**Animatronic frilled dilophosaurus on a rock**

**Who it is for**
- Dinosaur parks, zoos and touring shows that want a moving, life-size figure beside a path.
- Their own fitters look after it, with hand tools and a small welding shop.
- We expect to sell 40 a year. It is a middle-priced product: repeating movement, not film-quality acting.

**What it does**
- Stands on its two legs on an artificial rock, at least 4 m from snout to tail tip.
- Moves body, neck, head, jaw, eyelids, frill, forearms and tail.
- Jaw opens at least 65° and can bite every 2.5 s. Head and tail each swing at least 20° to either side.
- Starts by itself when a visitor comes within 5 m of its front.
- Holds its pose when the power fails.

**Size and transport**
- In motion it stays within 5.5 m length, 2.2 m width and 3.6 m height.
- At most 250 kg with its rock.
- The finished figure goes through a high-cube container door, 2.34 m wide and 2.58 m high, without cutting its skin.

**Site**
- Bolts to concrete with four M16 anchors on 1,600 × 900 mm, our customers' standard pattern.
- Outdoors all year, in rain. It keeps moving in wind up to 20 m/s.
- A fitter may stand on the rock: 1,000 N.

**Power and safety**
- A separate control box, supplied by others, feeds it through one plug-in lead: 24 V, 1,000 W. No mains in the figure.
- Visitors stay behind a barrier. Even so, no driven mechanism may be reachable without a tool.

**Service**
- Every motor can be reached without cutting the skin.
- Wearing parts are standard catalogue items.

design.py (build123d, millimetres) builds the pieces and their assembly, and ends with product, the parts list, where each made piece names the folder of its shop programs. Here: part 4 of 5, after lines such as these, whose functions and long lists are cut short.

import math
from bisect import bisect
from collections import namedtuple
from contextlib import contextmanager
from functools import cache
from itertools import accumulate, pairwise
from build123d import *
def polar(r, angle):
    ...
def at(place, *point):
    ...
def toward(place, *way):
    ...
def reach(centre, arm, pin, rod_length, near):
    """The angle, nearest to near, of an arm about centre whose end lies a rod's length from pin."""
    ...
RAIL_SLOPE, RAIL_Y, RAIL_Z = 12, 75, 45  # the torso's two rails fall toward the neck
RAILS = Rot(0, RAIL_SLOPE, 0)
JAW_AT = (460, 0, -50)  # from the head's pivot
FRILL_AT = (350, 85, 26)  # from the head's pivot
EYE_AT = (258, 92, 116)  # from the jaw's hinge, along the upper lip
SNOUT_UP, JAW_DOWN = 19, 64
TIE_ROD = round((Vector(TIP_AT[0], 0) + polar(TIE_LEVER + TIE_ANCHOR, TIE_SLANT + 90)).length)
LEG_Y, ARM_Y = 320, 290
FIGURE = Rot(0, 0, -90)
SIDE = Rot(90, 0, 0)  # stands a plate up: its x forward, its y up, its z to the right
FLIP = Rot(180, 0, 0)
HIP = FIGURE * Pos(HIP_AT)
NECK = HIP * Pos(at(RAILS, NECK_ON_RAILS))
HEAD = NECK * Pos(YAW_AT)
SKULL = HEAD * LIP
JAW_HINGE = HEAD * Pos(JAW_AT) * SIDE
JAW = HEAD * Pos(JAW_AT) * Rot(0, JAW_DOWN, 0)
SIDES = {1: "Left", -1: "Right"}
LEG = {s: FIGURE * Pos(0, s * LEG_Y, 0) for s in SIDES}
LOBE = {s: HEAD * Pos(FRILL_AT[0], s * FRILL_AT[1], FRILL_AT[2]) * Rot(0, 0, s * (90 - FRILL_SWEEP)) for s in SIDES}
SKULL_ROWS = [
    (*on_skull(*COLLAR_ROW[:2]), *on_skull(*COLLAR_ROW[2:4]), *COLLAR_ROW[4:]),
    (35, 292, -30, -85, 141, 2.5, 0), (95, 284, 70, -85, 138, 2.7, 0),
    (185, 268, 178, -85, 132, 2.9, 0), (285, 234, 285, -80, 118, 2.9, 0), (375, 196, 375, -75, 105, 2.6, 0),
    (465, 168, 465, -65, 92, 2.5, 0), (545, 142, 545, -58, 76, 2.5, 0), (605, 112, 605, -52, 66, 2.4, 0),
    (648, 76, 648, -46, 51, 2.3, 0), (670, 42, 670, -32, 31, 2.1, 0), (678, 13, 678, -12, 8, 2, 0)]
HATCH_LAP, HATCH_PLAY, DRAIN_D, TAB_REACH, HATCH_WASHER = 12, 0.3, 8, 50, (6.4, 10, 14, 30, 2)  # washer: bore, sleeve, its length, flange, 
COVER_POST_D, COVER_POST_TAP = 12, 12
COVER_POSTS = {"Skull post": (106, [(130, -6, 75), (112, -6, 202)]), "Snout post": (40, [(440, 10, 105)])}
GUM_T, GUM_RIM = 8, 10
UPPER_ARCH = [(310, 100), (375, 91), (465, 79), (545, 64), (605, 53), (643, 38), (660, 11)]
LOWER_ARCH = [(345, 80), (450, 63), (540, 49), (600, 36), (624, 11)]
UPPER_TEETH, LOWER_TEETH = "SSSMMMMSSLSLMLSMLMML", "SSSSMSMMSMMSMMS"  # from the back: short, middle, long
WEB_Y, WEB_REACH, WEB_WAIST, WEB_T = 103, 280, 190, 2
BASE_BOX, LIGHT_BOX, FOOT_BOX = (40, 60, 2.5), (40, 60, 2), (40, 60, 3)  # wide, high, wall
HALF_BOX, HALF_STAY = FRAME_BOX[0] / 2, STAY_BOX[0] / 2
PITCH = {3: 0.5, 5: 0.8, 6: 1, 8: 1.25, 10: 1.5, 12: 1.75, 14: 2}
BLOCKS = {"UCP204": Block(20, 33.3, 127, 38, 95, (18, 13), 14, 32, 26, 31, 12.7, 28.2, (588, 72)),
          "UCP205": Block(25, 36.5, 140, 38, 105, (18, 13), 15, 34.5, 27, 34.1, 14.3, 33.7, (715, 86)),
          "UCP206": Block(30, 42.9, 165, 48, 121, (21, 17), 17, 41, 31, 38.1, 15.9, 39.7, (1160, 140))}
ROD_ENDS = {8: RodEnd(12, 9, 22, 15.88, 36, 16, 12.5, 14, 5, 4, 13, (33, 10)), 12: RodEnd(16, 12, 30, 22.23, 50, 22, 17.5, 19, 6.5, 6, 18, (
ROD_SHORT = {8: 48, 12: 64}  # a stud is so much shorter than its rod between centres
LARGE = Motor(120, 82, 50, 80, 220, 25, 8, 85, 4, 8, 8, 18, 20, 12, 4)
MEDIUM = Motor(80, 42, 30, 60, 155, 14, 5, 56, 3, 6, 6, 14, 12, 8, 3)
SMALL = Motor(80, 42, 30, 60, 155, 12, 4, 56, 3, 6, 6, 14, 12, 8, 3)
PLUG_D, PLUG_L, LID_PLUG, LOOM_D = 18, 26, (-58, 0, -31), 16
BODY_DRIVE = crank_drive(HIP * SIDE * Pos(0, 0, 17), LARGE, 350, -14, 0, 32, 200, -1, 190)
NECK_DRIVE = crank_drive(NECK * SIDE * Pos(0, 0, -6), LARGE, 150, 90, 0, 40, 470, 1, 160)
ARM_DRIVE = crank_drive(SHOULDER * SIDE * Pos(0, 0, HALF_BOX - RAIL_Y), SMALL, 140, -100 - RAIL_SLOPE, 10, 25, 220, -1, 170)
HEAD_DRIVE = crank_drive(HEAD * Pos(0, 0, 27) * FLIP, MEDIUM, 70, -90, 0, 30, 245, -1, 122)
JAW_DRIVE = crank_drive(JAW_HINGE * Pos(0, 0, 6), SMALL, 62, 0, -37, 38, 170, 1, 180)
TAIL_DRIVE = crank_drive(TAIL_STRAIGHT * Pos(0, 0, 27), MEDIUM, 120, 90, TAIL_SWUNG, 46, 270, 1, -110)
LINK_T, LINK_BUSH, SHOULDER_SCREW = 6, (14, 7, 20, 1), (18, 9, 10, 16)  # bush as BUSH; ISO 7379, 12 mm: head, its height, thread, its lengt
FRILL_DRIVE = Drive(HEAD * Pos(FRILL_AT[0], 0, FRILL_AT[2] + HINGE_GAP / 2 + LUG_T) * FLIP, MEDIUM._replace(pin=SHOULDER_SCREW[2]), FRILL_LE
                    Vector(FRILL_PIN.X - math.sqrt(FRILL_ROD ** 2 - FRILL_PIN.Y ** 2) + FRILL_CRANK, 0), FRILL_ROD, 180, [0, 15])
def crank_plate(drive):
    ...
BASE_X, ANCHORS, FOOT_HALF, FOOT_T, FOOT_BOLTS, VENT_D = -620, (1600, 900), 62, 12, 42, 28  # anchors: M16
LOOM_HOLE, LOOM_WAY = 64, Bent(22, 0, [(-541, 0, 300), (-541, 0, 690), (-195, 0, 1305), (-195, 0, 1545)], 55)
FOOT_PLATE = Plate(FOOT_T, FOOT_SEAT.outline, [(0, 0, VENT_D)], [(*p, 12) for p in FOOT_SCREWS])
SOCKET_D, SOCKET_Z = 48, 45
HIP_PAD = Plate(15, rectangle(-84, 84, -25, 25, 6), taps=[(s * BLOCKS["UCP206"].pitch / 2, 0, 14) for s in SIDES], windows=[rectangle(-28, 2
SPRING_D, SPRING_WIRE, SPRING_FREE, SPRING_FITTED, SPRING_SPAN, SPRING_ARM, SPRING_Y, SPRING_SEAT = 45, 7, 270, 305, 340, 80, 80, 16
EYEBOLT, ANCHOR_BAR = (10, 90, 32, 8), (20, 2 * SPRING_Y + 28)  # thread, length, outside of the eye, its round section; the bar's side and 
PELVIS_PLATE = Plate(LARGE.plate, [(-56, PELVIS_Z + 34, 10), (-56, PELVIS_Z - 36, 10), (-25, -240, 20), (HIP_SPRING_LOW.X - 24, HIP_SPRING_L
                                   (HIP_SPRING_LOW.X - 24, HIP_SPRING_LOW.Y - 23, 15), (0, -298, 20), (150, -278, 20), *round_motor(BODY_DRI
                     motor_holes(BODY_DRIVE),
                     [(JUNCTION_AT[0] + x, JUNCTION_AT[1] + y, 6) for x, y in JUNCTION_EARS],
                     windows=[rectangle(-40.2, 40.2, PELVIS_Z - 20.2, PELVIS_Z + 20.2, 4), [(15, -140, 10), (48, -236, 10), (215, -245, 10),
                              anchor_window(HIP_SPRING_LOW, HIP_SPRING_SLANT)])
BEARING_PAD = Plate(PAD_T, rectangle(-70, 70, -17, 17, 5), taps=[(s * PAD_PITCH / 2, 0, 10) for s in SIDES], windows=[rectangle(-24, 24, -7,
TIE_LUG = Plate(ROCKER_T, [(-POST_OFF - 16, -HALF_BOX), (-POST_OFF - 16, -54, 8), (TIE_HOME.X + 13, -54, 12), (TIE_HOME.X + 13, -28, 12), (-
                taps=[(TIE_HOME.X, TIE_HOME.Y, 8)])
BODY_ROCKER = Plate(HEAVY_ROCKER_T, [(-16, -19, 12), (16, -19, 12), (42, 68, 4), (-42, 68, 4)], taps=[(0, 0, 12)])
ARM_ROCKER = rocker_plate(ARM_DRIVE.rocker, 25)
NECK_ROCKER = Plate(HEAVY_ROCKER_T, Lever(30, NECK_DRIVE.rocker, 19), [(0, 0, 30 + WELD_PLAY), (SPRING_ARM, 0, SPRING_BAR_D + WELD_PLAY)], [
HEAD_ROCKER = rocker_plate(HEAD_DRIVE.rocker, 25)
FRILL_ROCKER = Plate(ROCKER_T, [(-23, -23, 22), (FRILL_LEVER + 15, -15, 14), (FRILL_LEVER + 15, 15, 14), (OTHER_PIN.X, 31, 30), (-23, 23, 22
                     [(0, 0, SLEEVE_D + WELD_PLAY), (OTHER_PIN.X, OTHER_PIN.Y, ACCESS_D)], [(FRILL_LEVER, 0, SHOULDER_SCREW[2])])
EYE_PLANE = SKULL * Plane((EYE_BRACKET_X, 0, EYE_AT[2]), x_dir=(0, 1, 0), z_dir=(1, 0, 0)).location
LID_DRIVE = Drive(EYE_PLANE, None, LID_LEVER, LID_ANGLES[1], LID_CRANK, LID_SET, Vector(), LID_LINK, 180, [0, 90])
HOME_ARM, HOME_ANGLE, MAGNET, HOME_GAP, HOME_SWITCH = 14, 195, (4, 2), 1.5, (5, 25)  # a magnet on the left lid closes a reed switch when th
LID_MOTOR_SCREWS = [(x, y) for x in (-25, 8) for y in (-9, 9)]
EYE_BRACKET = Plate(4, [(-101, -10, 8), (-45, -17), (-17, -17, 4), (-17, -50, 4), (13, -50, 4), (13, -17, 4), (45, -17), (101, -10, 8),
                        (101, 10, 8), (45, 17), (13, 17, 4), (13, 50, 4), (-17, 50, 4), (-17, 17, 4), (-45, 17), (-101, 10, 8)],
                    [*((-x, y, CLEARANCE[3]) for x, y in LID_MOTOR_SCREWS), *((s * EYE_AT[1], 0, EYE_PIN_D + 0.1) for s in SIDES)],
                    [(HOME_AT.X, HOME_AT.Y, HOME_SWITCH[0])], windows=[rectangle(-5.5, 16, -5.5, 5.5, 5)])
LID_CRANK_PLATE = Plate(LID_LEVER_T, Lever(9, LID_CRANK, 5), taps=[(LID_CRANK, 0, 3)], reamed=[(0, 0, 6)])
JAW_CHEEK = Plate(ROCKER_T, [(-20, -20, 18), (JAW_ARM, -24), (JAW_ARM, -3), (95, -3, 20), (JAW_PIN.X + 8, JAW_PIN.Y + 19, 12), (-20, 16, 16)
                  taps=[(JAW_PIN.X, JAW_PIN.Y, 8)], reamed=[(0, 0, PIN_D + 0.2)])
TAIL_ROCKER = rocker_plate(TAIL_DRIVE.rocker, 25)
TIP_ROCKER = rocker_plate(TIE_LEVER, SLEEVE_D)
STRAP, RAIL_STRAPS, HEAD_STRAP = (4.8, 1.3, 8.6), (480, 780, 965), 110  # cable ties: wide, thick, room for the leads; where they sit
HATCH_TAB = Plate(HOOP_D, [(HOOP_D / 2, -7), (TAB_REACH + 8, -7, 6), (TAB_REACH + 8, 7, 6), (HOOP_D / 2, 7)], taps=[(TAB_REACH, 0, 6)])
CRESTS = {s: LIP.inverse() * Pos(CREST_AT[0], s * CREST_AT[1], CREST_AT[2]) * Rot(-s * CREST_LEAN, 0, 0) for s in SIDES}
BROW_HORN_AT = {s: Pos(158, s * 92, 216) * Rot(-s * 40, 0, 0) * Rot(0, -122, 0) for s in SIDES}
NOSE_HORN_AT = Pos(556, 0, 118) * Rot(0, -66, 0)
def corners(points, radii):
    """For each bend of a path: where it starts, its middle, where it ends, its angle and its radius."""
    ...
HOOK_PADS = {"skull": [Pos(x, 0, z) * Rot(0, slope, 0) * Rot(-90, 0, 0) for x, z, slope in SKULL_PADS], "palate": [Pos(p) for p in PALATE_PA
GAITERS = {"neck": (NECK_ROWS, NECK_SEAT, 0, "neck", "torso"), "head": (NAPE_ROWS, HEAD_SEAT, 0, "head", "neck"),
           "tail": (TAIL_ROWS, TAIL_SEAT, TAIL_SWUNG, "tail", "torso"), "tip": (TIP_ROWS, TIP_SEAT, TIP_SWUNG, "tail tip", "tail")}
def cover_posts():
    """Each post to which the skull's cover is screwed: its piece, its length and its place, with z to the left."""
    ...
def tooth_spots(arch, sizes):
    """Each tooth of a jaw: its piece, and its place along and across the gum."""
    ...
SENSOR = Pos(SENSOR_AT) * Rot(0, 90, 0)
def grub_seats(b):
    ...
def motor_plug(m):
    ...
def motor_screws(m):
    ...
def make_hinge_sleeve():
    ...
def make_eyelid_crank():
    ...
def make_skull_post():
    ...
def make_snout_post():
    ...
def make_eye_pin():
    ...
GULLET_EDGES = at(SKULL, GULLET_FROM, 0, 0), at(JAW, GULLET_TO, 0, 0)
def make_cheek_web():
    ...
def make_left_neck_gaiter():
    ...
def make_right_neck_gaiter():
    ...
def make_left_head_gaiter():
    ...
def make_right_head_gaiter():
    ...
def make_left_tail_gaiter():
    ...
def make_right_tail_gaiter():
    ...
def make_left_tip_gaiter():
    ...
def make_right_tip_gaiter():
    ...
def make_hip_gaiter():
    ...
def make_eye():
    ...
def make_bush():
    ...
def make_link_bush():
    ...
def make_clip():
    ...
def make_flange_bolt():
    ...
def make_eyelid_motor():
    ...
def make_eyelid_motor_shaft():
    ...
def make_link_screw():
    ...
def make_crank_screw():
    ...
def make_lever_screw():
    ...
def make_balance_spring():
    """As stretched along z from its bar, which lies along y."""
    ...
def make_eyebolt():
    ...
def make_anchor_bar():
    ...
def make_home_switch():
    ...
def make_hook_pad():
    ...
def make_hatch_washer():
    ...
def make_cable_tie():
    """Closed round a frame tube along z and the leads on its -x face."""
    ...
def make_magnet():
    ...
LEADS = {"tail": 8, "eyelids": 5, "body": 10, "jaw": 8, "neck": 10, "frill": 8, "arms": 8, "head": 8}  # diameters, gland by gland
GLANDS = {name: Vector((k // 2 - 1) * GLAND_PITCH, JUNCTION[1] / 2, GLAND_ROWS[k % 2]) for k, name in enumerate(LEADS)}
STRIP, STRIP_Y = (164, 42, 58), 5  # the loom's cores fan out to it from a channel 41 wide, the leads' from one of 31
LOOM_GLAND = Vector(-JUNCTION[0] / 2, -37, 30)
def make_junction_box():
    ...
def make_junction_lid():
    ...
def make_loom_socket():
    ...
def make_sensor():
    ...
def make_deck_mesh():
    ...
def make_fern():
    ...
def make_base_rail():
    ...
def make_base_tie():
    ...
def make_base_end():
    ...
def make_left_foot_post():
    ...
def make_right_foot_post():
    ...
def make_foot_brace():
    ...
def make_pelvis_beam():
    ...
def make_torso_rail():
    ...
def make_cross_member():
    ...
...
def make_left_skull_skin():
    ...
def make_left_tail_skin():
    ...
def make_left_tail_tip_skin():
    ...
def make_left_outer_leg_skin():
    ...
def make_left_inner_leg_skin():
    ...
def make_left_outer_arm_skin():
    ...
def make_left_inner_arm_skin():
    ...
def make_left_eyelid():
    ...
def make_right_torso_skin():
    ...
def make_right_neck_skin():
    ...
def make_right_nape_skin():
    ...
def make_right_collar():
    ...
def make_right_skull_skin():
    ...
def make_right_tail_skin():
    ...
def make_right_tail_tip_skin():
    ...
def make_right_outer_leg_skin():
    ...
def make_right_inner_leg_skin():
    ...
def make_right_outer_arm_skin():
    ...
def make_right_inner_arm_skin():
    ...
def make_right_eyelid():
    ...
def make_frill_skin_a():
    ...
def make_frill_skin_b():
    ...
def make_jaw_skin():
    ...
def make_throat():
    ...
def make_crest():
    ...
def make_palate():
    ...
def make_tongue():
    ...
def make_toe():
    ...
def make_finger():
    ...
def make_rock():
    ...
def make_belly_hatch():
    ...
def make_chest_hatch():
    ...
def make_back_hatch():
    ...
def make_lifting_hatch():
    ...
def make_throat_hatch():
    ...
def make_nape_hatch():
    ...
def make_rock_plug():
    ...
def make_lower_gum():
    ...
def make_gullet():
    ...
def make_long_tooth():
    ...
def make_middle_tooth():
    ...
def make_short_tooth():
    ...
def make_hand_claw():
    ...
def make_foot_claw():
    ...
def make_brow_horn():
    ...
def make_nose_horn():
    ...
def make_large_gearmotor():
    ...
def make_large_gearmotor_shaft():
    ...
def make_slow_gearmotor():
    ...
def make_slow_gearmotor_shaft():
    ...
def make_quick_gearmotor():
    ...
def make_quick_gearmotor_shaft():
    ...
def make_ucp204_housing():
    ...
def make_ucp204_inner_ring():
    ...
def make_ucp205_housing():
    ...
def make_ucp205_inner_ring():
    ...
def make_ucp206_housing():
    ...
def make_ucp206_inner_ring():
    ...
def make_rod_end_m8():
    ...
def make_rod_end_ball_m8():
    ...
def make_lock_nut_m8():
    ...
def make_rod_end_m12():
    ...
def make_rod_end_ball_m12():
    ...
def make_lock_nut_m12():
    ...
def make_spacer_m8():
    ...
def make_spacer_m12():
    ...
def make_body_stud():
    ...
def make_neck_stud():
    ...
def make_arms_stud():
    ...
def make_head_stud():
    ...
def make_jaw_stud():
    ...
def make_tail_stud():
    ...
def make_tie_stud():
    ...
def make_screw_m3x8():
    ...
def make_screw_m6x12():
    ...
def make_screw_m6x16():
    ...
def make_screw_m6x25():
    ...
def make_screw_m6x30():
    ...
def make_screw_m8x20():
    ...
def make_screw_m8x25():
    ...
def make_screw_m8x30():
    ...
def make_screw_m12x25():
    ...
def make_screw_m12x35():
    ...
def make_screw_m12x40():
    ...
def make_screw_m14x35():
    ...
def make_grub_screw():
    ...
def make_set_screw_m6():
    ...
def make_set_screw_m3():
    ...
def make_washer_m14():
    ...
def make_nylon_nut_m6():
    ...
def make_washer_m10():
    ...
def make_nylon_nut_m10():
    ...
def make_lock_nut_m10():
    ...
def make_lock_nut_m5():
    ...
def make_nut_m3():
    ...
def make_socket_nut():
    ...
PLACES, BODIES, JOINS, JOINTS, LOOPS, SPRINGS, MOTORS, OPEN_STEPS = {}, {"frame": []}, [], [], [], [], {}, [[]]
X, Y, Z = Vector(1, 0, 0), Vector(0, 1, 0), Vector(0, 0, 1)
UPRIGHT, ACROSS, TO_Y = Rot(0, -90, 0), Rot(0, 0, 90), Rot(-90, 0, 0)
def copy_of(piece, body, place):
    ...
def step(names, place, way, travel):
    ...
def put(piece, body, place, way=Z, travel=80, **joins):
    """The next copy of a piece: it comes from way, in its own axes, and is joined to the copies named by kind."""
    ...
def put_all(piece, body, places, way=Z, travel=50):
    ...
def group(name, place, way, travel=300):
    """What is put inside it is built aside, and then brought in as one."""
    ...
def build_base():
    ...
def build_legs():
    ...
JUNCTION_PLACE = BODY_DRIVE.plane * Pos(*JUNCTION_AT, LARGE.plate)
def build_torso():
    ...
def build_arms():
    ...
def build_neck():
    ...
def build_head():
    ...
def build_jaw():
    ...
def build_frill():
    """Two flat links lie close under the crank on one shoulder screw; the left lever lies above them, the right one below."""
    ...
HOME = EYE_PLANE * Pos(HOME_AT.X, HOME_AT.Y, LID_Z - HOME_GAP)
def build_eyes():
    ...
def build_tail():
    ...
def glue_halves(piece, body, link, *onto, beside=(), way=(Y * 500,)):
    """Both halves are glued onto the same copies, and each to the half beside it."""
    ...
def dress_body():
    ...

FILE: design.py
def dress_head():
    """The left half of the skull is a cover: one half of each pad is glued to it and the other to what it lies on, and screws hold it to its posts."""
    napes = [f"{side} nape skin-1" for side in SIDES.values()]
    collar = glue_halves("collar", "head", HEAD, beside=napes, way=[Y * 15, X * 20, Y * 300])
    put("Throat", "head", SKULL, X * -1 - Z * 2, 200, glue=collar)
    chin = put("Jaw skin", "jaw", JAW * SIDE, [X * 45, Y * -26, X * 700], glue="Jaw loop-1")
    webs = [put("Cheek web", "head", JAW_HINGE * Pos(0, 0, -s * (WEB_Y + WEB_T / 2) - WEB_T / 2), [polar(20, 90 - JAW_DOWN), Z * -80 * s], glue=["Lip tube-1", chin]) for s in SIDES]
    right = put("Right skull skin", "head", SKULL, [Y * -140, X * 900], glue=["Snout tube-1", collar[1]])
    with group("skull cover", SKULL, [Y * 140, X * 900]):
        skull = [put("Left skull skin", "head", SKULL), right]
        pads = put_all("Hook pad", "head", [SKULL * pad for pad in HOOK_PADS["skull"]], -Z, 10)
    JOINS.extend([pad, half, "glue"] for pad in pads for half in skull)
    for _, length, place in cover_posts():
        seat = SKULL * place * Pos(0, 0, length + HATCH_WASHER[2])
        put("Hatch washer", "head", seat, travel=30)
        put("Screw M6x25", "head", seat * Pos(0, 0, HATCH_WASHER[4]), travel=40)
    for k, (s, side) in enumerate(SIDES.items()):
        put("Crest", "head", SKULL * CRESTS[s], glue=skull[k])
        put("Brow horn", "head", SKULL * BROW_HORN_AT[s], X, glue=skull[k])
        first = put("Frill skin A", f"{side.lower()} frill", LOBE[s], Y, 30, glue=f"Frill fan-{k + 1}")
        put("Frill skin B", f"{side.lower()} frill", LOBE[s], -Y, 30, glue=[f"Frill fan-{k + 1}", first])
    put("Nose horn", "head", SKULL * NOSE_HORN_AT, X, glue=skull[1])
    down = GULLET_EDGES[1] - GULLET_EDGES[0]
    gullet = put("Gullet", "head", Plane(GULLET_EDGES[0], x_dir=down, z_dir=down.cross(toward(HEAD, Y))).location, sew=webs)
    pads = [put("Hook pad", "head", SKULL * pad, -Z, 10, glue=skull[0]) for pad in HOOK_PADS["palate"]]
    palate = put("Palate", "head", SKULL * FLIP, X * 2 + Z, glue=[skull[1], "Lip tube-1", *pads, gullet])
    gums = put("Lower gum", "jaw", JAW, X * 2 + Z, glue=[chin, gullet])
    put("Tongue", "jaw", JAW * Pos(0, 0, GUM_T) * SIDE, X + Y, glue=gums)
    for body, link, arch, sizes, base in (("head", SKULL * FLIP, UPPER_ARCH, UPPER_TEETH, palate), ("jaw", JAW, LOWER_ARCH, LOWER_TEETH, gums)):
        teeth = [copy_of(piece, body, link * Pos(x, y, GUM_T) * Rot(0, 0, math.copysign(150, y)) * UPRIGHT) for piece, x, y in tooth_spots(arch, sizes)]
        step(teeth, link, Z, 20)
        JOINS.extend([tooth, base, "glue"] for tooth in teeth)


def cable(d, *runs):
    """A lead through runs of points, each run on one body, with bends of over three diameters' radius."""
    bodies, points = zip(*((body, at(link, p)) for body, link, *spots in runs for p in spots))
    ways = [(b - a).normalized() for a, b in pairwise(points)]
    bends = [[bodies[k + 1], bend[2 * i], ways[k + i]] for k, bend in enumerate(corners(points, 3.4 * d)) for i in (0, 1)]
    return {"d": d, "finish": "black rubber", "through": [[bodies[0], points[0], ways[0]], *bends, [bodies[-1], points[-1], ways[-1]]]}


def wiring():
    def lead(name, rise, *runs):
        g = GLANDS[name]
        return cable(LEADS[name], ("frame", JUNCTION_PLACE, (g.X, STRIP_Y + STRIP[1] / 2, g.Z), (g.X, rise, g.Z)), *runs)

    def plug(body, drive, straight):
        end = motor_plug(drive.motor)
        return body, drive.plane * Pos(drive.centre) * Rot(0, 0, drive.lie), end + X * straight, end

    def along_rail(y, up):
        tied = -RAIL_Y - HALF_BOX - STRAP[2] / 2, RAIL_Z + up
        return "torso", HIP * RAILS, (280, y, -40), (350, y, tied[1]), (440, *tied), (990, *tied), (1090, y, tied[1] - 6), (1170, y - 12, 60)

    def along_head(up):
        return [(HEAD_STRAP + x, -HALF_BOX - STRAP[2] / 2, JAW_AT[2] + up) for x in (-25, 40)]

    pins = (BASE_X + 22, -LEG_Y, BASE_BOX[1] + SOCKET_Z)
    return [
        cable(LOOM_D, ("frame", FIGURE, pins), ("frame", LEG[-1], (LOOM_WAY.points[0][0], 0, pins[2]), *LOOM_WAY.points[1:]), ("frame", HIP, (-75, -210, -85)),
              ("frame", JUNCTION_PLACE, LOOM_GLAND - X * 100, LOOM_GLAND + X * 60, (0, STRIP_Y - STRIP[1] / 2, LOOM_GLAND.Z))),
        cable(5, ("frame", FIGURE, Vector(pins) + Y * 14, Vector(pins) + (50, 14, 0), (-450, -100, 80), (900, 0, 80)), ("frame", FIGURE * SENSOR, (0, 0, -180), (0, 0, -60))),
        lead("body", 150, ("frame", HIP, (160, 95, -65), (130, 95, -330)), plug("frame", BODY_DRIVE, 95)),
        lead("neck", 115, ("torso", HIP, (205, 36, -50)), plug("torso", NECK_DRIVE, 300)),
        lead("arms", 130, ("torso", HIP, (260, 76, -110)), plug("torso", ARM_DRIVE, 170)),
        lead("tail", 160, ("frame", HIP, (-100, -47, -37)), ("torso", HIP, (-220, 140, 30)), plug("torso", TAIL_DRIVE, 200)),
        lead("head", 108, along_rail(-112, -12.5), ("neck", NECK, (40, -118, 10)), plug("neck", HEAD_DRIVE, 100)),
        lead("frill", 118, along_rail(-124, -4), ("neck", NECK, (40, -128, 0), (200, -40, 92)), ("head", HEAD, (0, -50, -12), *along_head(10), (150, -30, 22), (90, -20, 55)), plug("head", FRILL_DRIVE, 65)),
        lead("jaw", 128, along_rail(-136, 4.5), ("neck", NECK, (45, -140, 0), (205, -52, 92)), ("head", HEAD, (0, -62, -12), *along_head(1), (200, -64, -20), (250, -62, 100)), plug("head", JAW_DRIVE, 120)),
        lead("eyelids", 138, along_rail(-146, 11.5), ("neck", NECK, (50, -150, 0), (210, -62, 92)), ("head", HEAD, (0, -72, -18), *along_head(-7), (190, -34, -56), (215, -34, -24), (215, 72, -24), (260, 74, 112), (420, 67, 112)),
             ("head", EYE_PLANE * Rot(0, 0, 180), Vector(LID_PLUG) - (9, 0, 50), Vector(LID_PLUG) - Z * 12, LID_PLUG)),
        cable(2, ("head", HOME, Z * -HOME_SWITCH[1], Z * -(HOME_SWITCH[1] + 8)), ("head", EYE_PLANE * Rot(0, 0, 180), Vector(LID_PLUG) + (-4, 0, 4)))]


def copies(piece, shape):
    return [place * shape for place in PLACES[piece]]


def thread(d, start, end, male=False):
    return {"male": male, "d": d, "pitch": PITCH.get(d, 1.5), "from": list(start), "to": list(end)}


def tapped(spec, set_screw_d=0):
    """The threads of a plate, and that of a set screw from its hub's end."""
    holes = [thread(d, (x, y, 0), (x, y, spec.t)) for x, y, d in spec.taps]
    return holes + ([thread(set_screw_d, (-spec.outline.hub, 0, spec.t / 2), (-spec.reamed[0][2] / 2, 0, spec.t / 2))] if set_screw_d else [])


def made(folder, material, finish, **more):
    return {"folder": folder, "material": material, "finish": finish, **more}


def standard(name):
    return {"bought": name, "finish": ZINC}


def unit(name, material, finish, grams, *threads):
    return {"bought": name, "material": material, "finish": finish, "grams": grams, **({"threads": threads} if threads else {})}


def motor_threads(m):
    return [thread(m.screw, p, p - Z * 2 * m.screw) for p in motor_screws(m)]


def ring_threads(b):
    return [thread(6, at(seat, Z * b.rim / 2), at(seat, Z * b.bore / 2)) for seat in grub_seats(b)]


def driven(joint, motor, gearing, drive, pivot=(0, 0), share=1):
    """What a gearmotor of so many N m and rpm gives at a joint, where its linkage's ratio is least; share: how many joints it moves."""
    torque, rpm = gearing
    apart = (drive.centre - Vector(pivot)).length
    swing = [reach(Vector(), drive.rocker, X * apart + polar(drive.crank, turn), drive.rod, 90) for turn in range(361)]
    ratio = 1 / max(abs(b - a) for a, b in pairwise(swing))
    rated = math.floor(100 * torque * ratio / share) / 100
    return {"joint": joint, "by": MOTORS[motor], "rated": rated, "peak": round(1.5 * rated, 2), "speed": round(6 * rpm / ratio, 1),
            "brake": True}


S235, S355, PRIMER, ZINC = "mild steel S235", "structural steel S355", "#7a3a2c paint", "zinc steel"
HIDE, HEAD_HIDE, LEG_HIDE, ARM_HIDE, FRILL_RED, MOUTH = (f"{c} paint" for c in ("#6e6650", "#5f5540", "#66503f", "#96503f", "#e8502c", "#a02c32"))
CLAW, IVORY = "#26262a plastic", "#eedcb4 plastic"
MOUTH_LINING = ("Gullet-1", "Cheek web-1", "Cheek web-2")
LARGE_GEARING, SLOW_GEARING, QUICK_GEARING, LID_GEARING = (110, 7.5), (25, 12.5), (9.5, 30), (0.28, 60)
LARGE_NAME = "worm gear motor 24 V 200 W, IP65, 400:1, self-locking, 7.5 rpm, 110 N m, keyed 25 mm shaft, park switch, thermal cut-out"
SLOW_NAME = "worm gear motor 24 V 80 W, IP65, 240:1, self-locking, 12.5 rpm, 25 N m, keyed 14 mm shaft, park switch, thermal cut-out"
QUICK_NAME = "worm gear motor 24 V 60 W, IP65, 100:1, self-locking, 30 rpm, 9.5 N m, keyed 12 mm shaft, park switch, thermal cut-out"
LID_NAME = "worm gear motor 24 V 60 rpm, IP65, 0.28 N m, 46 x 32, sealed 6 mm shaft, with sealed plug"
JUNCTION_NAME = "junction box IP66 200 x 120 x 79 with 26 terminals 32 A and nine cable glands M12 to M25"
SOCKET_NAME = "rear-mounted circular panel socket M48, keyed, 31 poles, 25 A, IP67"
PIECES = {
    "Base rail": made("base_rail", S355, PRIMER),
    "Base tie": made("base_tie", S355, PRIMER),
    "Base end": made("base_end", S355, PRIMER),
    "Left foot post": made("left_foot_post", S355, PRIMER),
    "Right foot post": made("right_foot_post", S355, PRIMER),
    "Pelvis beam": made("pelvis_beam", S355, PRIMER),
    "Torso rail": made("torso_rail", S355, PRIMER),
    "Cross member": made("cross_member", S355, PRIMER),
    "Mast": made("mast", S355, PRIMER),
    "Tail post": made("tail_post", S355, PRIMER),
    "Front stay": made("front_stay", S355, PRIMER),
    "Rear stay": made("rear_stay", S355, PRIMER),
    "Neck beam": made("neck_beam", S355, PRIMER),
    "Neck post": made("neck_post", S355, PRIMER),
    "Head beam": made("head_beam", S355, PRIMER),
    "Hinge post": made("hinge_post", S355, PRIMER),
    "Tail beam": made("tail_beam", S355, PRIMER),
    "Frill rib": made("frill_rib", S355, PRIMER),
    "Anchor bar": made("anchor_bar", S355, PRIMER),
    "Eye pin": made("eye_pin", "stainless steel 304", "bright steel"),
    "Skull post": made("skull_post", S355, PRIMER, threads=[thread(6, Z * COVER_POSTS["Skull post"][0], Z * (COVER_POSTS["Skull post"][0] - COVER_POST_TAP))]),
    "Snout post": made("snout_post", S355, PRIMER, threads=[thread(6, Z * COVER_POSTS["Snout post"][0], Z * (COVER_POSTS["Snout post"][0] - COVER_POST_TAP))]),
    "Anchor tab": made("anchor_tab", S355, PRIMER),
    "Socket plate": made("socket_plate", S355, PRIMER),
    "Foot seat": made("foot_seat", S355, PRIMER),
    "Foot plate": made("foot_plate", S355, PRIMER, threads=tapped(FOOT_PLATE)),
    "Leg cap": made("leg_cap", S355, PRIMER),
    "Hip pad": made("hip_pad", S355, PRIMER, threads=tapped(HIP_PAD)),
    "Pelvis plate": made("pelvis_plate", S355, PRIMER, threads=tapped(PELVIS_PLATE)),
    "Hip cheek": made("hip_cheek", S355, PRIMER),
    "Spring lug": made("spring_lug", S355, PRIMER),
    "Lifting lug": made("lifting_lug", S355, PRIMER),
    "Bearing pad": made("bearing_pad", S355, PRIMER, threads=tapped(BEARING_PAD)),
    "Neck motor plate": made("neck_motor_plate", S355, PRIMER),
    "Arm motor plate": made("arm_motor_plate", S355, PRIMER),
    "Tail motor plate": made("tail_motor_plate", S355, PRIMER),
    "Tie lug": made("tie_lug", S355, PRIMER, threads=tapped(TIE_LUG)),
    "Body rocker": made("body_rocker", S355, PRIMER, threads=tapped(BODY_ROCKER)),
    "Arm rocker": made("arm_rocker", S355, PRIMER, threads=tapped(ARM_ROCKER)),
    "Neck rocker": made("neck_rocker", S355, PRIMER, threads=tapped(NECK_ROCKER)),
    "Neck lug": made("neck_lug", S355, PRIMER),
    "Head motor plate": made("head_motor_plate", S355, PRIMER),
    "Head rocker": made("head_rocker", S355, PRIMER, threads=tapped(HEAD_ROCKER)),
    "Frill yoke": made("frill_yoke", S355, PRIMER),
    "Frill motor plate": made("frill_motor_plate", S355, PRIMER),
    "Frill rocker": made("frill_rocker", S355, PRIMER, threads=tapped(FRILL_ROCKER)),
    "Frill fan": made("frill_fan", S355, PRIMER),
    "Skull plate": made("skull_plate", S355, PRIMER),
    "Eye bracket": made("eye_bracket", S355, PRIMER, threads=tapped(EYE_BRACKET)),
    "Jaw cheek": made("jaw_cheek", S355, PRIMER, threads=tapped(JAW_CHEEK)),
    "Tail rocker": made("tail_rocker", S355, PRIMER, threads=tapped(TAIL_ROCKER)),
    "Tail lug": made("tail_lug", S355, PRIMER),
    "Tip rocker": made("tip_rocker", S355, PRIMER, threads=tapped(TIP_ROCKER)),
    "Tip gusset": made("tip_gusset", S355, PRIMER),
    "Hatch tab": made("hatch_tab", S355, PRIMER, threads=tapped(HATCH_TAB)),
    "Body crank": made("body_crank", S355, ZINC, threads=tapped(crank_plate(BODY_DRIVE), 6)),
    "Neck crank": made("neck_crank", S355, ZINC, threads=tapped(crank_plate(NECK_DRIVE), 6)),
    "Arms crank": made("arms_crank", S355, ZINC, threads=tapped(crank_plate(ARM_DRIVE), 6)),
    "Head crank": made("head_crank", S355, ZINC, threads=tapped(crank_plate(HEAD_DRIVE), 6)),
    "Jaw crank": made("jaw_crank", S355, ZINC, threads=tapped(crank_plate(JAW_DRIVE), 6)),
    "Frill crank": made("frill_crank", S355, ZINC, threads=tapped(crank_plate(FRILL_DRIVE), 6)),
    "Frill link": made("frill_link", S355, ZINC),
    "Tail crank": made("tail_crank", S355, ZINC, threads=tapped(crank_plate(TAIL_DRIVE), 6)),
    "Eyelid crank": made("eyelid_crank", S355, ZINC, threads=tapped(LID_CRANK_PLATE, 3)),
    "Eyelid link": made("eyelid_link", "brass C260", "brass"),
    "Left leg pipe": made("left_leg_pipe", S355, PRIMER),
    "Right leg pipe": made("right_leg_pipe", S355, PRIMER),
    "Rear bow": made("rear_bow", S355, PRIMER),
    "Front bow": made("front_bow", S355, PRIMER),
    "Left arm bone": made("left_arm_bone", S355, PRIMER),
    "Right arm bone": made("right_arm_bone", S355, PRIMER),
    "Snout tube": made("snout_tube", S355, PRIMER),
    "Lip tube": made("lip_tube", S355, PRIMER),
    "Jaw loop": made("jaw_loop", S355, PRIMER),
    "Tail spine": made("tail_spine", S355, PRIMER),
    "Stern hoop": made("stern_hoop", S235, PRIMER),
    "Rump hoop": made("rump_hoop", S235, PRIMER),
    "Loin hoop": made("loin_hoop", S235, PRIMER),
    "Belly hoop": made("belly_hoop", S235, PRIMER),
    "Rib hoop": made("rib_hoop", S235, PRIMER),
    "Shoulder hoop": made("shoulder_hoop", S235, PRIMER),
    "Chest hoop": made("chest_hoop", S235, PRIMER),
    "Neck hoop": made("neck_hoop", S235, PRIMER),
    "Throat hoop": made("throat_hoop", S235, PRIMER),
    "Nape hoop": made("nape_hoop", S235, PRIMER),
    "Collar hoop": made("collar_hoop", S235, PRIMER),
    "Root hoop": made("root_hoop", S235, PRIMER),
    "Tail hoop": made("tail_hoop", S235, PRIMER),
    "Short spoke": made("short_spoke", S355, PRIMER),
    "Spoke": made("spoke", S355, PRIMER),
    "Short stringer": made("short_stringer", S235, PRIMER),
    "Stringer": made("stringer", S235, PRIMER),
    "Long stringer": made("long_stringer", S235, PRIMER),
    "Hip shaft": made("hip_shaft", S355, PRIMER),
    "Neck shaft": made("neck_shaft", S355, PRIMER),
    "Yaw shaft": made("yaw_shaft", S355, PRIMER),
    "Arm shaft": made("arm_shaft", S355, PRIMER),
    "Spring bar": made("spring_bar", S355, PRIMER),
    "Hinge sleeve": made("hinge_sleeve", S355, PRIMER),
    "Hinge pin": made("hinge_pin", "steel C45", ZINC),
    "Jaw pin": made("jaw_pin", "steel C45", ZINC),
    "Left torso skin": made("left_torso_skin", "foam", HIDE),
    "Left neck skin": made("left_neck_skin", "foam", HIDE),
    "Left nape skin": made("left_nape_skin", "foam", HIDE),
    "Left collar": made("left_collar", "foam", HEAD_HIDE),
    "Left skull skin": made("left_skull_skin", "foam", HEAD_HIDE),
    "Left tail skin": made("left_tail_skin", "foam", HIDE),
    "Left tail tip skin": made("left_tail_tip_skin", "foam", HIDE),
    "Left outer leg skin": made("left_outer_leg_skin", "foam", LEG_HIDE),
    "Left inner leg skin": made("left_inner_leg_skin", "foam", LEG_HIDE),
    "Left outer arm skin": made("left_outer_arm_skin", "foam", ARM_HIDE),
    "Left inner arm skin": made("left_inner_arm_skin", "foam", ARM_HIDE),
    "Left eyelid": made("left_eyelid", "PA12", "#7a2a2c plastic"),
    "Right torso skin": made("right_torso_skin", "foam", HIDE),
    "Right neck skin": made("right_neck_skin", "foam", HIDE),
    "Right nape skin": made("right_nape_skin", "foam", HIDE),
    "Right collar": made("right_collar", "foam", HEAD_HIDE),
    "Right skull skin": made("right_skull_skin", "foam", HEAD_HIDE),
    "Right tail skin": made("right_tail_skin", "foam", HIDE),
    "Right tail tip skin": made("right_tail_tip_skin", "foam", HIDE),
    "Right outer leg skin": made("right_outer_leg_skin", "foam", LEG_HIDE),
    "Right inner leg skin": made("right_inner_leg_skin", "foam", LEG_HIDE),
    "Right outer arm skin": made("right_outer_arm_skin", "foam", ARM_HIDE),
    "Right inner arm skin": made("right_inner_arm_skin", "foam", ARM_HIDE),
    "Right eyelid": made("right_eyelid", "PA12", "#7a2a2c plastic"),
    "Frill skin A": made("frill_skin_a", "foam", FRILL_RED),
    "Frill skin B": made("frill_skin_b", "foam", FRILL_RED),
    "Jaw skin": made("jaw_skin", "foam", "#7d4a34 paint"),
    "Throat": made("throat", "foam", HEAD_HIDE),
    "Crest": made("crest", "foam", "#4a2e2a paint"),
    "Palate": made("palate", "foam", MOUTH),
    "Tongue": made("tongue", "foam", "#b8627a paint"),
    "Toe": made("toe", "foam", "#503a36 paint"),
    "Finger": made("finger", "foam", "#74383a paint"),
    "Rock": made("rock", "foam", "#86a028 paint"),
    "Belly hatch": made("belly_hatch", "foam", HIDE),
    "Chest hatch": made("chest_hatch", "foam", HIDE),
    "Back hatch": made("back_hatch", "foam", HIDE),
    "Lifting hatch": made("lifting_hatch", "foam", HIDE),
    "Throat hatch": made("throat_hatch", "foam", HIDE),
    "Nape hatch": made("nape_hatch", "foam", HIDE),
    "Rock plug": made("rock_plug", "foam", "#86a028 paint"),
    "Lower gum": made("lower_gum", "foam", MOUTH),
    "Gullet": made("gullet", "fabric", "#701a20 plastic"),
    "Cheek web": made("cheek_web", "fabric", "#c0444c plastic"),
    "Left neck gaiter": made("left_neck_gaiter", "foam", HIDE),
    "Right neck gaiter": made("right_neck_gaiter", "foam", HIDE),
    "Left head gaiter": made("left_head_gaiter", "foam", HIDE),
    "Right head gaiter": made("right_head_gaiter", "foam", HIDE),
    "Left tail gaiter": made("left_tail_gaiter", "foam", HIDE),
    "Right tail gaiter": made("right_tail_gaiter", "foam", HIDE),
    "Left tip gaiter": made("left_tip_gaiter", "foam", HIDE),
    "Right tip gaiter": made("right_tip_gaiter", "foam", HIDE),
    "Hip gaiter": made("hip_gaiter", "fabric", "#6e6650 plastic"),
    "Long tooth": made("long_tooth", "resin", IVORY),
    "Middle tooth": made("middle_tooth", "resin", IVORY),
    "Short tooth": made("short_tooth", "resin", IVORY),
    "Hand claw": made("hand_claw", "resin", CLAW),
    "Foot claw": made("foot_claw", "resin", CLAW),
    "Brow horn": made("brow_horn", "resin", CLAW),
    "Nose horn": made("nose_horn", "resin", "#5f5540 plastic"),
    "Foot brace": made("foot_brace", S355, PRIMER),
    "Motor post": made("motor_post", S355, PRIMER),
    "Pelvis end plate": made("pelvis_end_plate", S355, PRIMER),
    "Large gearmotor": unit(LARGE_NAME, "aluminium and steel", "dark grey paint", 6200, *motor_threads(LARGE)),
    "Large gearmotor shaft": unit(LARGE_NAME, "steel", "bright steel", 450),
    "Slow gearmotor": unit(SLOW_NAME, "aluminium and steel", "dark grey paint", 1650, *motor_threads(MEDIUM)),
    "Slow gearmotor shaft": unit(SLOW_NAME, "steel", "bright steel", 80),
    "Quick gearmotor": unit(QUICK_NAME, "aluminium and steel", "dark grey paint", 1400, *motor_threads(SMALL)),
    "Quick gearmotor shaft": unit(QUICK_NAME, "steel", "bright steel", 60),
    "Eyelid motor": unit(LID_NAME, "zinc alloy", "zinc alloy", 147, *(thread(3, (x, y, 0), (x, y, -5)) for x, y in LID_MOTOR_SCREWS)),
    "Eyelid motor shaft": unit(LID_NAME, "steel", "bright steel", 9),
    "UCP204 housing": unit("pillow block ball bearing UCP204", "cast iron", "green paint", BLOCKS["UCP204"].grams[0]),
    "UCP204 inner ring": unit("pillow block ball bearing UCP204", "bearing steel 100Cr6", "bright steel", BLOCKS["UCP204"].grams[1], *ring_threads(BLOCKS["UCP204"])),

    "UCP205 housing": unit("pillow block ball bearing UCP205", "cast iron", "green paint", BLOCKS["UCP205"].grams[0]),
    "UCP205 inner ring": unit("pillow block ball bearing UCP205", "bearing steel 100Cr6", "bright steel", BLOCKS["UCP205"].grams[1], *ring_threads(BLOCKS["UCP205"])),
    "UCP206 housing": unit("pillow block ball bearing UCP206", "cast iron", "green paint", BLOCKS["UCP206"].grams[0]),
    "UCP206 inner ring": unit("pillow block ball bearing UCP206", "bearing steel 100Cr6", "bright steel", BLOCKS["UCP206"].grams[1], *ring_threads(BLOCKS["UCP206"])),
    "Rod end M8": unit("female rod end M8, right-hand, bore 8", "steel", ZINC, ROD_ENDS[8].grams[0], thread(8, X * ROD_ENDS[8].long, X * (ROD_ENDS[8].long - ROD_ENDS[8].thread))),
    "Rod end ball M8": unit("female rod end M8, right-hand, bore 8", "bearing steel", "chrome", ROD_ENDS[8].grams[1]),
    "Lock nut M8": standard("ISO4035 M8"),
    "Rod end M12": unit("female rod end M12, right-hand, bore 12", "steel", ZINC, ROD_ENDS[12].grams[0], thread(12, X * ROD_ENDS[12].long, X * (ROD_ENDS[12].long - ROD_ENDS[12].thread))),
    "Rod end ball M12": unit("female rod end M12, right-hand, bore 12", "bearing steel", "chrome", ROD_ENDS[12].grams[1]),
    "Lock nut M12": standard("ISO4035 M12"),
    "Spacer M8": unit("spacer sleeve 8.2 x 11 x 3", "steel", ZINC, 1),
    "Spacer M12": unit("spacer sleeve 12.2 x 16 x 4", "steel", ZINC, 3),
    "Body stud": standard(f"ROD M12x{BODY_DRIVE.rod - ROD_SHORT[12]}"),
    "Neck stud": standard(f"ROD M12x{NECK_DRIVE.rod - ROD_SHORT[12]}"),
    "Arms stud": standard(f"ROD M8x{ARM_DRIVE.rod - ROD_SHORT[8]}"),
    "Head stud": standard(f"ROD M8x{HEAD_DRIVE.rod - ROD_SHORT[8]}"),
    "Jaw stud": standard(f"ROD M8x{JAW_DRIVE.rod - ROD_SHORT[8]}"),
    "Tail stud": standard(f"ROD M8x{TAIL_DRIVE.rod - ROD_SHORT[8]}"),
    "Tie stud": standard(f"ROD M8x{TIE_ROD - ROD_SHORT[8]}"),
    "Screw M3x8": standard("ISO4762 M3x8"),
    "Screw M6x12": standard("ISO4762 M6x12"),
    "Screw M6x16": standard("ISO4762 M6x16"),
    "Screw M6x25": standard("ISO4762 M6x25"),
    "Screw M6x30": standard("ISO4762 M6x30"),
    "Screw M8x20": standard("ISO4762 M8x20"),
    "Screw M8x25": standard("ISO4762 M8x25"),
    "Screw M8x30": standard("ISO4762 M8x30"),
    "Screw M12x25": standard("ISO4762 M12x25"),
    "Screw M12x35": standard("ISO4762 M12x35"),
    "Screw M12x40": standard("ISO4762 M12x40"),
    "Screw M14x35": standard("ISO4762 M14x35"),
    "Grub screw": standard("ISO4026 M6x5"),
    "Set screw M6": standard("ISO4026 M6x10"),
    "Set screw M3": standard("ISO4026 M3x6"),
    "Washer M14": standard("ISO7089 M14"),
    "Nylon nut M6": standard("ISO7040 M6"),
    "Clip": standard("DIN6799 9"),
    "Washer M10": standard("ISO7089 M10"),
    "Nylon nut M10": standard("ISO7040 M10"),
    "Lock nut M10": standard("ISO4035 M10"),
    "Lock nut M5": standard("ISO4035 M5"),
    "Eyebolt": unit("forged eye bolt M10 x 90, ring of 8 round with a 16 hole, class 8.8, zinc plated", "steel, class 8.8", ZINC, 75, thread(10, Z * 18, Z * EYEBOLT[1], True)),
    "Magnet": {"bought": "MAGNET 4x2"},
    "Home switch": unit("reed sensor M5 x 25, IP67, normally open, 0.5 A", "stainless steel", "bright steel", 3, thread(5, Z * 0, Z * -HOME_SWITCH[1], True)),
    "Flange bolt": unit("hex flange bolt M10 x 25, class 8.8, zinc plated, DIN 6921", "steel, class 8.8", ZINC, 30, thread(10, Z * -3, Z * -25, True)),
    "Nut M3": {"bought": "ISO4032 M3"},
    "Link screw": unit("stainless pivot screw, shoulder 4 x 6, thread M3 x 6", "stainless steel", "bright steel", 1.7, thread(3, Z * 0, Z * -6, True)),
    "Crank screw": unit("shoulder screw ISO 7379 12 x 16, M10, class 12.9", "steel, class 12.9", ZINC, 40, thread(10, Z * 0, Z * -SHOULDER_SCREW[3], True)),
    "Lever screw": unit("shoulder screw ISO 7379 12 x 12, M10, class 12.9", "steel, class 12.9", ZINC, 36, thread(10, Z * 0, Z * -SHOULDER_SCREW[3], True)),
    "Hook pad": unit("polyamide hook-and-loop pad, mushroom type, 50 x 12.7, pair, 4 thick when closed, 15 N/cm2", "PA66", "black plastic", 1.2),
    "Hatch washer": unit("aluminium shoulder washer M6, sleeve 10 x 14, flange 30 x 2", "aluminium", HIDE, 5),
    "Cable tie": unit("cable tie 4.8 x 250, UV-proof nylon, 220 N", "PA66", "black plastic", 1.5),
    "Bush": unit("flanged sintered bush 12 x 18 x 12, flange 24 x 3", "sintered bronze", "bronze", 15),
    "Link bush": unit("flanged composite bush 12 x 14 x 7, flange 20 x 1, PTFE on bronze", "bronze", "bronze", 4),
    "Balance spring": unit(f"extension spring {SPRING_WIRE} x {SPRING_D} with hooks, 28 coils, free length {SPRING_FREE}, 16 N/mm", "spring steel", ZINC, 1080),
    "Junction box": unit(JUNCTION_NAME, "PC", "grey plastic", 680),
    "Junction lid": unit(JUNCTION_NAME, "PC", "grey plastic", 110),
    "Loom socket": unit(SOCKET_NAME, "zinc alloy", "nickel", 190, thread(SOCKET_D, Z * 0, Z * 22, True)),
    "Socket nut": unit("panel nut M48 x 1.5", "brass", "nickel", 60, thread(SOCKET_D, Z * 0, Z * 7)),
    "Sensor": unit("passive infrared motion sensor 24 V, 90 degrees, 7 m, IP65, barrel 18", "PC", "#1e3c2c plastic", 30),
    "Deck mesh": unit("welded wire mesh 50 x 50 x 3, panel 500 x 500", S235, PRIMER, 610),
    "Eye": unit("glass reptile eye 42 mm", "glass", "#58a050 plastic", 90),
    "Fern": unit("artificial fern tuft, 12 fronds", "soft TPE", "#4f8a2c plastic", 45),
}

if __name__ == "__main__":
    for stage in (build_base, build_legs, build_torso, build_arms, build_neck, build_head, build_eyes, build_jaw, build_frill, build_tail, dress_body, dress_head):
        stage()
    assembly = Compound(children=[
        *copies("Base rail", make_base_rail()),  # Base rail
        *copies("Base tie", make_base_tie()),  # Base tie
        *copies("Base end", make_base_end()),  # Base end
        *copies("Left foot post", make_left_foot_post()),  # Left foot post
        *copies("Right foot post", make_right_foot_post()),  # Right foot post
        *copies("Foot brace", make_foot_brace()),  # Foot brace
        *copies("Pelvis beam", make_pelvis_beam()),  # Pelvis beam
        *copies("Torso rail", make_torso_rail()),  # Torso rail
        *copies("Cross member", make_cross_member()),  # Cross member
        *copies("Mast", make_mast()),  # Mast
        *copies("Tail post", make_tail_post()),  # Tail post
        *copies("Front stay", make_front_stay()),  # Front stay
        *copies("Rear stay", make_rear_stay()),  # Rear stay
        *copies("Neck beam", make_neck_beam()),  # Neck beam
        *copies("Neck post", make_neck_post()),  # Neck post
        *copies("Head beam", make_head_beam()),  # Head beam
        *copies("Hinge post", make_hinge_post()),  # Hinge post
        *copies("Motor post", make_motor_post()),  # Motor post
        *copies("Tail beam", make_tail_beam()),  # Tail beam
        *copies("Frill rib", make_frill_rib()),  # Frill rib
        *copies("Anchor bar", make_anchor_bar()),  # Anchor bar
        *copies("Eye pin", make_eye_pin()),  # Eye pin
        *copies("Skull post", make_skull_post()),  # Skull post
        *copies("Snout post", make_snout_post()),  # Snout post
        *copies("Anchor tab", make_anchor_tab()),  # Anchor tab
        *copies("Socket plate", make_socket_plate()),  # Socket plate
        *copies("Foot seat", make_foot_seat()),  # Foot seat
        *copies("Foot plate", make_foot_plate()),  # Foot plate
        *copies("Pelvis end plate", make_pelvis_end_plate()),  # Pelvis end plate
        *copies("Leg cap", make_leg_cap()),  # Leg cap
        *copies("Hip pad", make_hip_pad()),  # Hip pad
        *copies("Pelvis plate", make_pelvis_plate()),  # Pelvis plate
        *copies("Hip cheek", make_hip_cheek()),  # Hip cheek
        *copies("Spring lug", make_spring_lug()),  # Spring lug
        *copies("Lifting lug", make_lifting_lug()),  # Lifting lug
        *copies("Bearing pad", make_bearing_pad()),  # Bearing pad
        *copies("Neck motor plate", make_neck_motor_plate()),  # Neck motor plate
        *copies("Arm motor plate", make_arm_motor_plate()),  # Arm motor plate
        *copies("Tail motor plate", make_tail_motor_plate()),  # Tail motor plate
        *copies("Tie lug", make_tie_lug()),  # Tie lug
        *copies("Body rocker", make_body_rocker()),  # Body rocker
        *copies("Arm rocker", make_arm_rocker()),  # Arm rocker
        *copies("Neck rocker", make_neck_rocker()),  # Neck rocker
        *copies("Neck lug", make_neck_lug()),  # Neck lug
        *copies("Head motor plate", make_head_motor_plate()),  # Head motor plate
        *copies("Head rocker", make_head_rocker()),  # Head rocker
        *copies("Frill yoke", make_frill_yoke()),  # Frill yoke
        *copies("Frill motor plate", make_frill_motor_plate()),  # Frill motor plate
        *copies("Frill rocker", make_frill_rocker()),  # Frill rocker
        *copies("Frill fan", make_frill_fan()),  # Frill fan
        *copies("Skull plate", make_skull_plate()),  # Skull plate
        *copies("Eye bracket", make_eye_bracket()),  # Eye bracket
        *copies("Jaw cheek", make_jaw_cheek()),  # Jaw cheek
        *copies("Tail rocker", make_tail_rocker()),  # Tail rocker
        *copies("Tail lug", make_tail_lug()),  # Tail lug
        *copies("Tip rocker", make_tip_rocker()),  # Tip rocker
        *copies("Tip gusset", make_tip_gusset()),  # Tip gusset
        *copies("Hatch tab", make_hatch_tab()),  # Hatch tab
        *copies("Body crank", make_body_crank()),  # Body crank
        *copies("Neck crank", make_neck_crank()),  # Neck crank
        *copies("Arms crank", make_arms_crank()),  # Arms crank
        *copies("Head crank", make_head_crank()),  # Head crank
        *copies("Jaw crank", make_jaw_crank()),  # Jaw crank
        *copies("Frill crank", make_frill_crank()),  # Frill crank
        *copies("Frill link", make_frill_link()),  # Frill link
        *copies("Tail crank", make_tail_crank()),  # Tail crank
        *copies("Eyelid crank", make_eyelid_crank()),  # Eyelid crank
        *copies("Eyelid link", make_eyelid_link()),  # Eyelid link
        *copies("Left leg pipe", make_left_leg_pipe()),  # Left leg pipe
        *copies("Right leg pipe", make_right_leg_pipe()),  # Right leg pipe
        *copies("Rear bow", make_rear_bow()),  # Rear bow
        *copies("Front bow", make_front_bow()),  # Front bow
        *copies("Left arm bone", make_left_arm_bone()),  # Left arm bone
        *copies("Right arm bone", make_right_arm_bone()),  # Right arm bone
        *copies("Snout tube", make_snout_tube()),  # Snout tube
        *copies("Lip tube", make_lip_tube()),  # Lip tube
        *copies("Jaw loop", make_jaw_loop()),  # Jaw loop
        *copies("Tail spine", make_tail_spine()),  # Tail spine
        *copies("Stern hoop", make_stern_hoop()),  # Stern hoop
        *copies("Rump hoop", make_rump_hoop()),  # Rump hoop
        *copies("Loin hoop", make_loin_hoop()),  # Loin hoop
        *copies("Belly hoop", make_belly_hoop()),  # Belly hoop
        *copies("Rib hoop", make_rib_hoop()),  # Rib hoop
        *copies("Shoulder hoop", make_shoulder_hoop()),  # Shoulder hoop
        *copies("Chest hoop", make_chest_hoop()),  # Chest hoop
        *copies("Neck hoop", make_neck_hoop()),  # Neck hoop
        *copies("Throat hoop", make_throat_hoop()),  # Throat hoop
        *copies("Nape hoop", make_nape_hoop()),  # Nape hoop
        *copies("Collar hoop", make_collar_hoop()),  # Collar hoop
        *copies("Root hoop", make_root_hoop()),  # Root hoop
        *copies("Tail hoop", make_tail_hoop()),  # Tail hoop
        *copies("Short spoke", make_short_spoke()),  # Short spoke
        *copies("Spoke", make_spoke()),  # Spoke
        *copies("Short stringer", make_short_stringer()),  # Short stringer
        *copies("Stringer", make_stringer()),  # Stringer
        *copies("Long stringer", make_long_stringer()),  # Long stringer
        *copies("Hip shaft", make_hip_shaft()),  # Hip shaft
        *copies("Neck shaft", make_neck_shaft()),  # Neck shaft
        *copies("Yaw shaft", make_yaw_shaft()),  # Yaw shaft
        *copies("Arm shaft", make_arm_shaft()),  # Arm shaft
        *copies("Spring bar", make_spring_bar()),  # Spring bar
        *copies("Hinge sleeve", make_hinge_sleeve()),  # Hinge sleeve
        *copies("Hinge pin", make_hinge_pin()),  # Hinge pin
        *copies("Jaw pin", make_jaw_pin()),  # Jaw pin
        *copies("Left torso skin", make_left_torso_skin()),  # Left torso skin
        *copies("Left neck skin", make_left_neck_skin()),  # Left neck skin
        *copies("Left nape skin", make_left_nape_skin()),  # Left nape skin
        *copies("Left collar", make_left_collar()),  # Left collar
        *copies("Left skull skin", make_left_skull_skin()),  # Left skull skin
        *copies("Left tail skin", make_left_tail_skin()),  # Left tail skin
        *copies("Left tail tip skin", make_left_tail_tip_skin()),  # Left tail tip skin
        *copies("Left outer leg skin", make_left_outer_leg_skin()),  # Left outer leg skin
        *copies("Left inner leg skin", make_left_inner_leg_skin()),  # Left inner leg skin
        *copies("Left outer arm skin", make_left_outer_arm_skin()),  # Left outer arm skin
        *copies("Left inner arm skin", make_left_inner_arm_skin()),  # Left inner arm skin
        *copies("Left eyelid", make_left_eyelid()),  # Left eyelid
        *copies("Right torso skin", make_right_torso_skin()),  # Right torso skin
        *copies("Right neck skin", make_right_neck_skin()),  # Right neck skin
        *copies("Right nape skin", make_right_nape_skin()),  # Right nape skin
        *copies("Right collar", make_right_collar()),  # Right collar
        *copies("Right skull skin", make_right_skull_skin()),  # Right skull skin
        *copies("Right tail skin", make_right_tail_skin()),  # Right tail skin
        *copies("Right tail tip skin", make_right_tail_tip_skin()),  # Right tail tip skin
        *copies("Right outer leg skin", make_right_outer_leg_skin()),  # Right outer leg skin
        *copies("Right inner leg skin", make_right_inner_leg_skin()),  # Right inner leg skin
        *copies("Right outer arm skin", make_right_outer_arm_skin()),  # Right outer arm skin
        *copies("Right inner arm skin", make_right_inner_arm_skin()),  # Right inner arm skin
        *copies("Right eyelid", make_right_eyelid()),  # Right eyelid
        *copies("Frill skin A", make_frill_skin_a()),  # Frill skin A
        *copies("Frill skin B", make_frill_skin_b()),  # Frill skin B
        *copies("Jaw skin", make_jaw_skin()),  # Jaw skin
        *copies("Throat", make_throat()),  # Throat
        *copies("Crest", make_crest()),  # Crest
        *copies("Palate", make_palate()),  # Palate
        *copies("Tongue", make_tongue()),  # Tongue
        *copies("Toe", make_toe()),  # Toe
        *copies("Finger", make_finger()),  # Finger
        *copies("Rock", make_rock()),  # Rock
        *copies("Belly hatch", make_belly_hatch()),  # Belly hatch
        *copies("Chest hatch", make_chest_hatch()),  # Chest hatch
        *copies("Back hatch", make_back_hatch()),  # Back hatch
        *copies("Lifting hatch", make_lifting_hatch()),  # Lifting hatch
        *copies("Throat hatch", make_throat_hatch()),  # Throat hatch
        *copies("Nape hatch", make_nape_hatch()),  # Nape hatch
        *copies("Rock plug", make_rock_plug()),  # Rock plug
        *copies("Lower gum", make_lower_gum()),  # Lower gum
        *copies("Gullet", make_gullet()),  # Gullet
        *copies("Cheek web", make_cheek_web()),  # Cheek web
        *copies("Left neck gaiter", make_left_neck_gaiter()),  # Left neck gaiter
        *copies("Right neck gaiter", make_right_neck_gaiter()),  # Right neck gaiter
        *copies("Left head gaiter", make_left_head_gaiter()),  # Left head gaiter
        *copies("Right head gaiter", make_right_head_gaiter()),  # Right head gaiter
        *copies("Left tail gaiter", make_left_tail_gaiter()),  # Left tail gaiter
        *copies("Right tail gaiter", make_right_tail_gaiter()),  # Right tail gaiter
        *copies("Left tip gaiter", make_left_tip_gaiter()),  # Left tip gaiter
        *copies("Right tip gaiter", make_right_tip_gaiter()),  # Right tip gaiter
        *copies("Hip gaiter", make_hip_gaiter()),  # Hip gaiter
        *copies("Long tooth", make_long_tooth()),  # Long tooth
        *copies("Middle tooth", make_middle_tooth()),  # Middle tooth
        *copies("Short tooth", make_short_tooth()),  # Short tooth
        *copies("Hand claw", make_hand_claw()),  # Hand claw
        *copies("Foot claw", make_foot_claw()),  # Foot claw
        *copies("Brow horn", make_brow_horn()),  # Brow horn
        *copies("Nose horn", make_nose_horn()),  # Nose horn
        *copies("Large gearmotor", make_large_gearmotor()),  # Large gearmotor
        *copies("Large gearmotor shaft", make_large_gearmotor_shaft()),  # Large gearmotor shaft
        *copies("Slow gearmotor", make_slow_gearmotor()),  # Slow gearmotor
        *copies("Slow gearmotor shaft", make_slow_gearmotor_shaft()),  # Slow gearmotor shaft
        *copies("Quick gearmotor", make_quick_gearmotor()),  # Quick gearmotor
        *copies("Quick gearmotor shaft", make_quick_gearmotor_shaft()),  # Quick gearmotor shaft
        *copies("Eyelid motor", make_eyelid_motor()),  # Eyelid motor
        *copies("Eyelid motor shaft", make_eyelid_motor_shaft()),  # Eyelid motor shaft
        *copies("UCP204 housing", make_ucp204_housing()),  # UCP204 housing
        *copies("UCP204 inner ring", make_ucp204_inner_ring()),  # UCP204 inner ring
        *copies("UCP205 housing", make_ucp205_housing()),  # UCP205 housing
        *copies("UCP205 inner ring", make_ucp205_inner_ring()),  # UCP205 inner ring
        *copies("UCP206 housing", make_ucp206_housing()),  # UCP206 housing
        *copies("UCP206 inner ring", make_ucp206_inner_ring()),  # UCP206 inner ring
        *copies("Rod end M8", make_rod_end_m8()),  # Rod end M8
        *copies("Rod end ball M8", make_rod_end_ball_m8()),  # Rod end ball M8
        *copies("Lock nut M8", make_lock_nut_m8()),  # Lock nut M8
        *copies("Rod end M12", make_rod_end_m12()),  # Rod end M12
        *copies("Rod end ball M12", make_rod_end_ball_m12()),  # Rod end ball M12
        *copies("Lock nut M12", make_lock_nut_m12()),  # Lock nut M12
        *copies("Spacer M8", make_spacer_m8()),  # Spacer M8
        *copies("Spacer M12", make_spacer_m12()),  # Spacer M12
        *copies("Body stud", make_body_stud()),  # Body stud
        *copies("Neck stud", make_neck_stud()),  # Neck stud
        *copies("Arms stud", make_arms_stud()),  # Arms stud
        *copies("Head stud", make_head_stud()),  # Head stud
        *copies("Jaw stud", make_jaw_stud()),  # Jaw stud
        *copies("Tail stud", make_tail_stud()),  # Tail stud
        *copies("Tie stud", make_tie_stud()),  # Tie stud
        *copies("Screw M3x8", make_screw_m3x8()),  # Screw M3x8
        *copies("Screw M6x12", make_screw_m6x12()),  # Screw M6x12
        *copies("Screw M6x16", make_screw_m6x16()),  # Screw M6x16
        *copies("Screw M6x25", make_screw_m6x25()),  # Screw M6x25
        *copies("Screw M6x30", make_screw_m6x30()),  # Screw M6x30
        *copies("Screw M8x20", make_screw_m8x20()),  # Screw M8x20
        *copies("Screw M8x25", make_screw_m8x25()),  # Screw M8x25
        *copies("Screw M8x30", make_screw_m8x30()),  # Screw M8x30
        *copies("Screw M12x25", make_screw_m12x25()),  # Screw M12x25
        *copies("Screw M12x35", make_screw_m12x35()),  # Screw M12x35
        *copies("Screw M12x40", make_screw_m12x40()),  # Screw M12x40
        *copies("Screw M14x35", make_screw_m14x35()),  # Screw M14x35
        *copies("Grub screw", make_grub_screw()),  # Grub screw
        *copies("Set screw M6", make_set_screw_m6()),  # Set screw M6
        *copies("Set screw M3", make_set_screw_m3()),  # Set screw M3
        *copies("Washer M14", make_washer_m14()),  # Washer M14
        *copies("Nylon nut M6", make_nylon_nut_m6()),  # Nylon nut M6
        *copies("Clip", make_clip()),  # Clip
        *copies("Washer M10", make_washer_m10()),  # Washer M10
        *copies("Nylon nut M10", make_nylon_nut_m10()),  # Nylon nut M10
        *copies("Lock nut M10", make_lock_nut_m10()),  # Lock nut M10
        *copies("Lock nut M5", make_lock_nut_m5()),  # Lock nut M5
        *copies("Eyebolt", make_eyebolt()),  # Eyebolt
        *copies("Magnet", make_magnet()),  # Magnet
        *copies("Home switch", make_home_switch()),  # Home switch
        *copies("Flange bolt", make_flange_bolt()),  # Flange bolt
        *copies("Nut M3", make_nut_m3()),  # Nut M3
        *copies("Link screw", make_link_screw()),  # Link screw
        *copies("Crank screw", make_crank_screw()),  # Crank screw
        *copies("Lever screw", make_lever_screw()),  # Lever screw
        *copies("Hook pad", make_hook_pad()),  # Hook pad
        *copies("Hatch washer", make_hatch_washer()),  # Hatch washer
        *copies("Cable tie", make_cable_tie()),  # Cable tie
        *copies("Bush", make_bush()),  # Bush
        *copies("Link bush", make_link_bush()),  # Link bush
        *copies("Balance spring", make_balance_spring()),  # Balance spring
        *copies("Junction box", make_junction_box()),  # Junction box
        *copies("Junction lid", make_junction_lid()),  # Junction lid
        *copies("Loom socket", make_loom_socket()),  # Loom socket
        *copies("Socket nut", make_socket_nut()),  # Socket nut
        *copies("Sensor", make_sensor()),  # Sensor
        *copies("Deck mesh", make_deck_mesh()),  # Deck mesh
        *copies("Eye", make_eye()),  # Eye
        *copies("Fern", make_fern()),  # Fern
    ])
    product = {
        "name": "Animatronic frilled dilophosaurus",
        "yearly": 40,
        "pieces": PIECES,
        "bodies": BODIES,
        # Welds are MAG fillets (TIG on the eye pins); foam takes contact cement, teeth, claws, eyes and magnet epoxy. Screws without a lock nut take threadlocker.
        "joins": JOINS,  # each hoop's two ends are also butt-welded together, which a join of two copies can't say
        "joints": JOINTS,
        "loops": LOOPS,
        "drives": [
            driven("body", "body", LARGE_GEARING, BODY_DRIVE),
            driven("neck", "neck", LARGE_GEARING, NECK_DRIVE),
            driven("head", "head", SLOW_GEARING, HEAD_DRIVE),
            driven("jaw", "jaw", QUICK_GEARING, JAW_DRIVE),
            driven("left frill", "frill", SLOW_GEARING, FRILL_DRIVE, (0, -FRILL_AT[1]), 2),
            driven("left eyelid", "eyelids", LID_GEARING, LID_DRIVE, (EYE_AT[1], 0), 2),
            driven("arms", "arms", QUICK_GEARING, ARM_DRIVE),
            driven("tail", "tail", SLOW_GEARING, TAIL_DRIVE)],
        "tools": [{"on": "Snout tube-1", "at": at(SKULL, SKULL_ROWS[-1][0], 0, 0), "payload_kg": 0}],  # it has no tool; the point is the tip of the snout
        "springs": SPRINGS,
        "slings": [*([lining, "head", "jaw"] for lining in MOUTH_LINING), *([f"Hip gaiter-{k}", "frame", "torso"] for k in (1, 2)),
                   *([f"{side} {joint} gaiter-1", *gaiter[3:]] for joint, gaiter in GAITERS.items() for side in SIDES.values())],
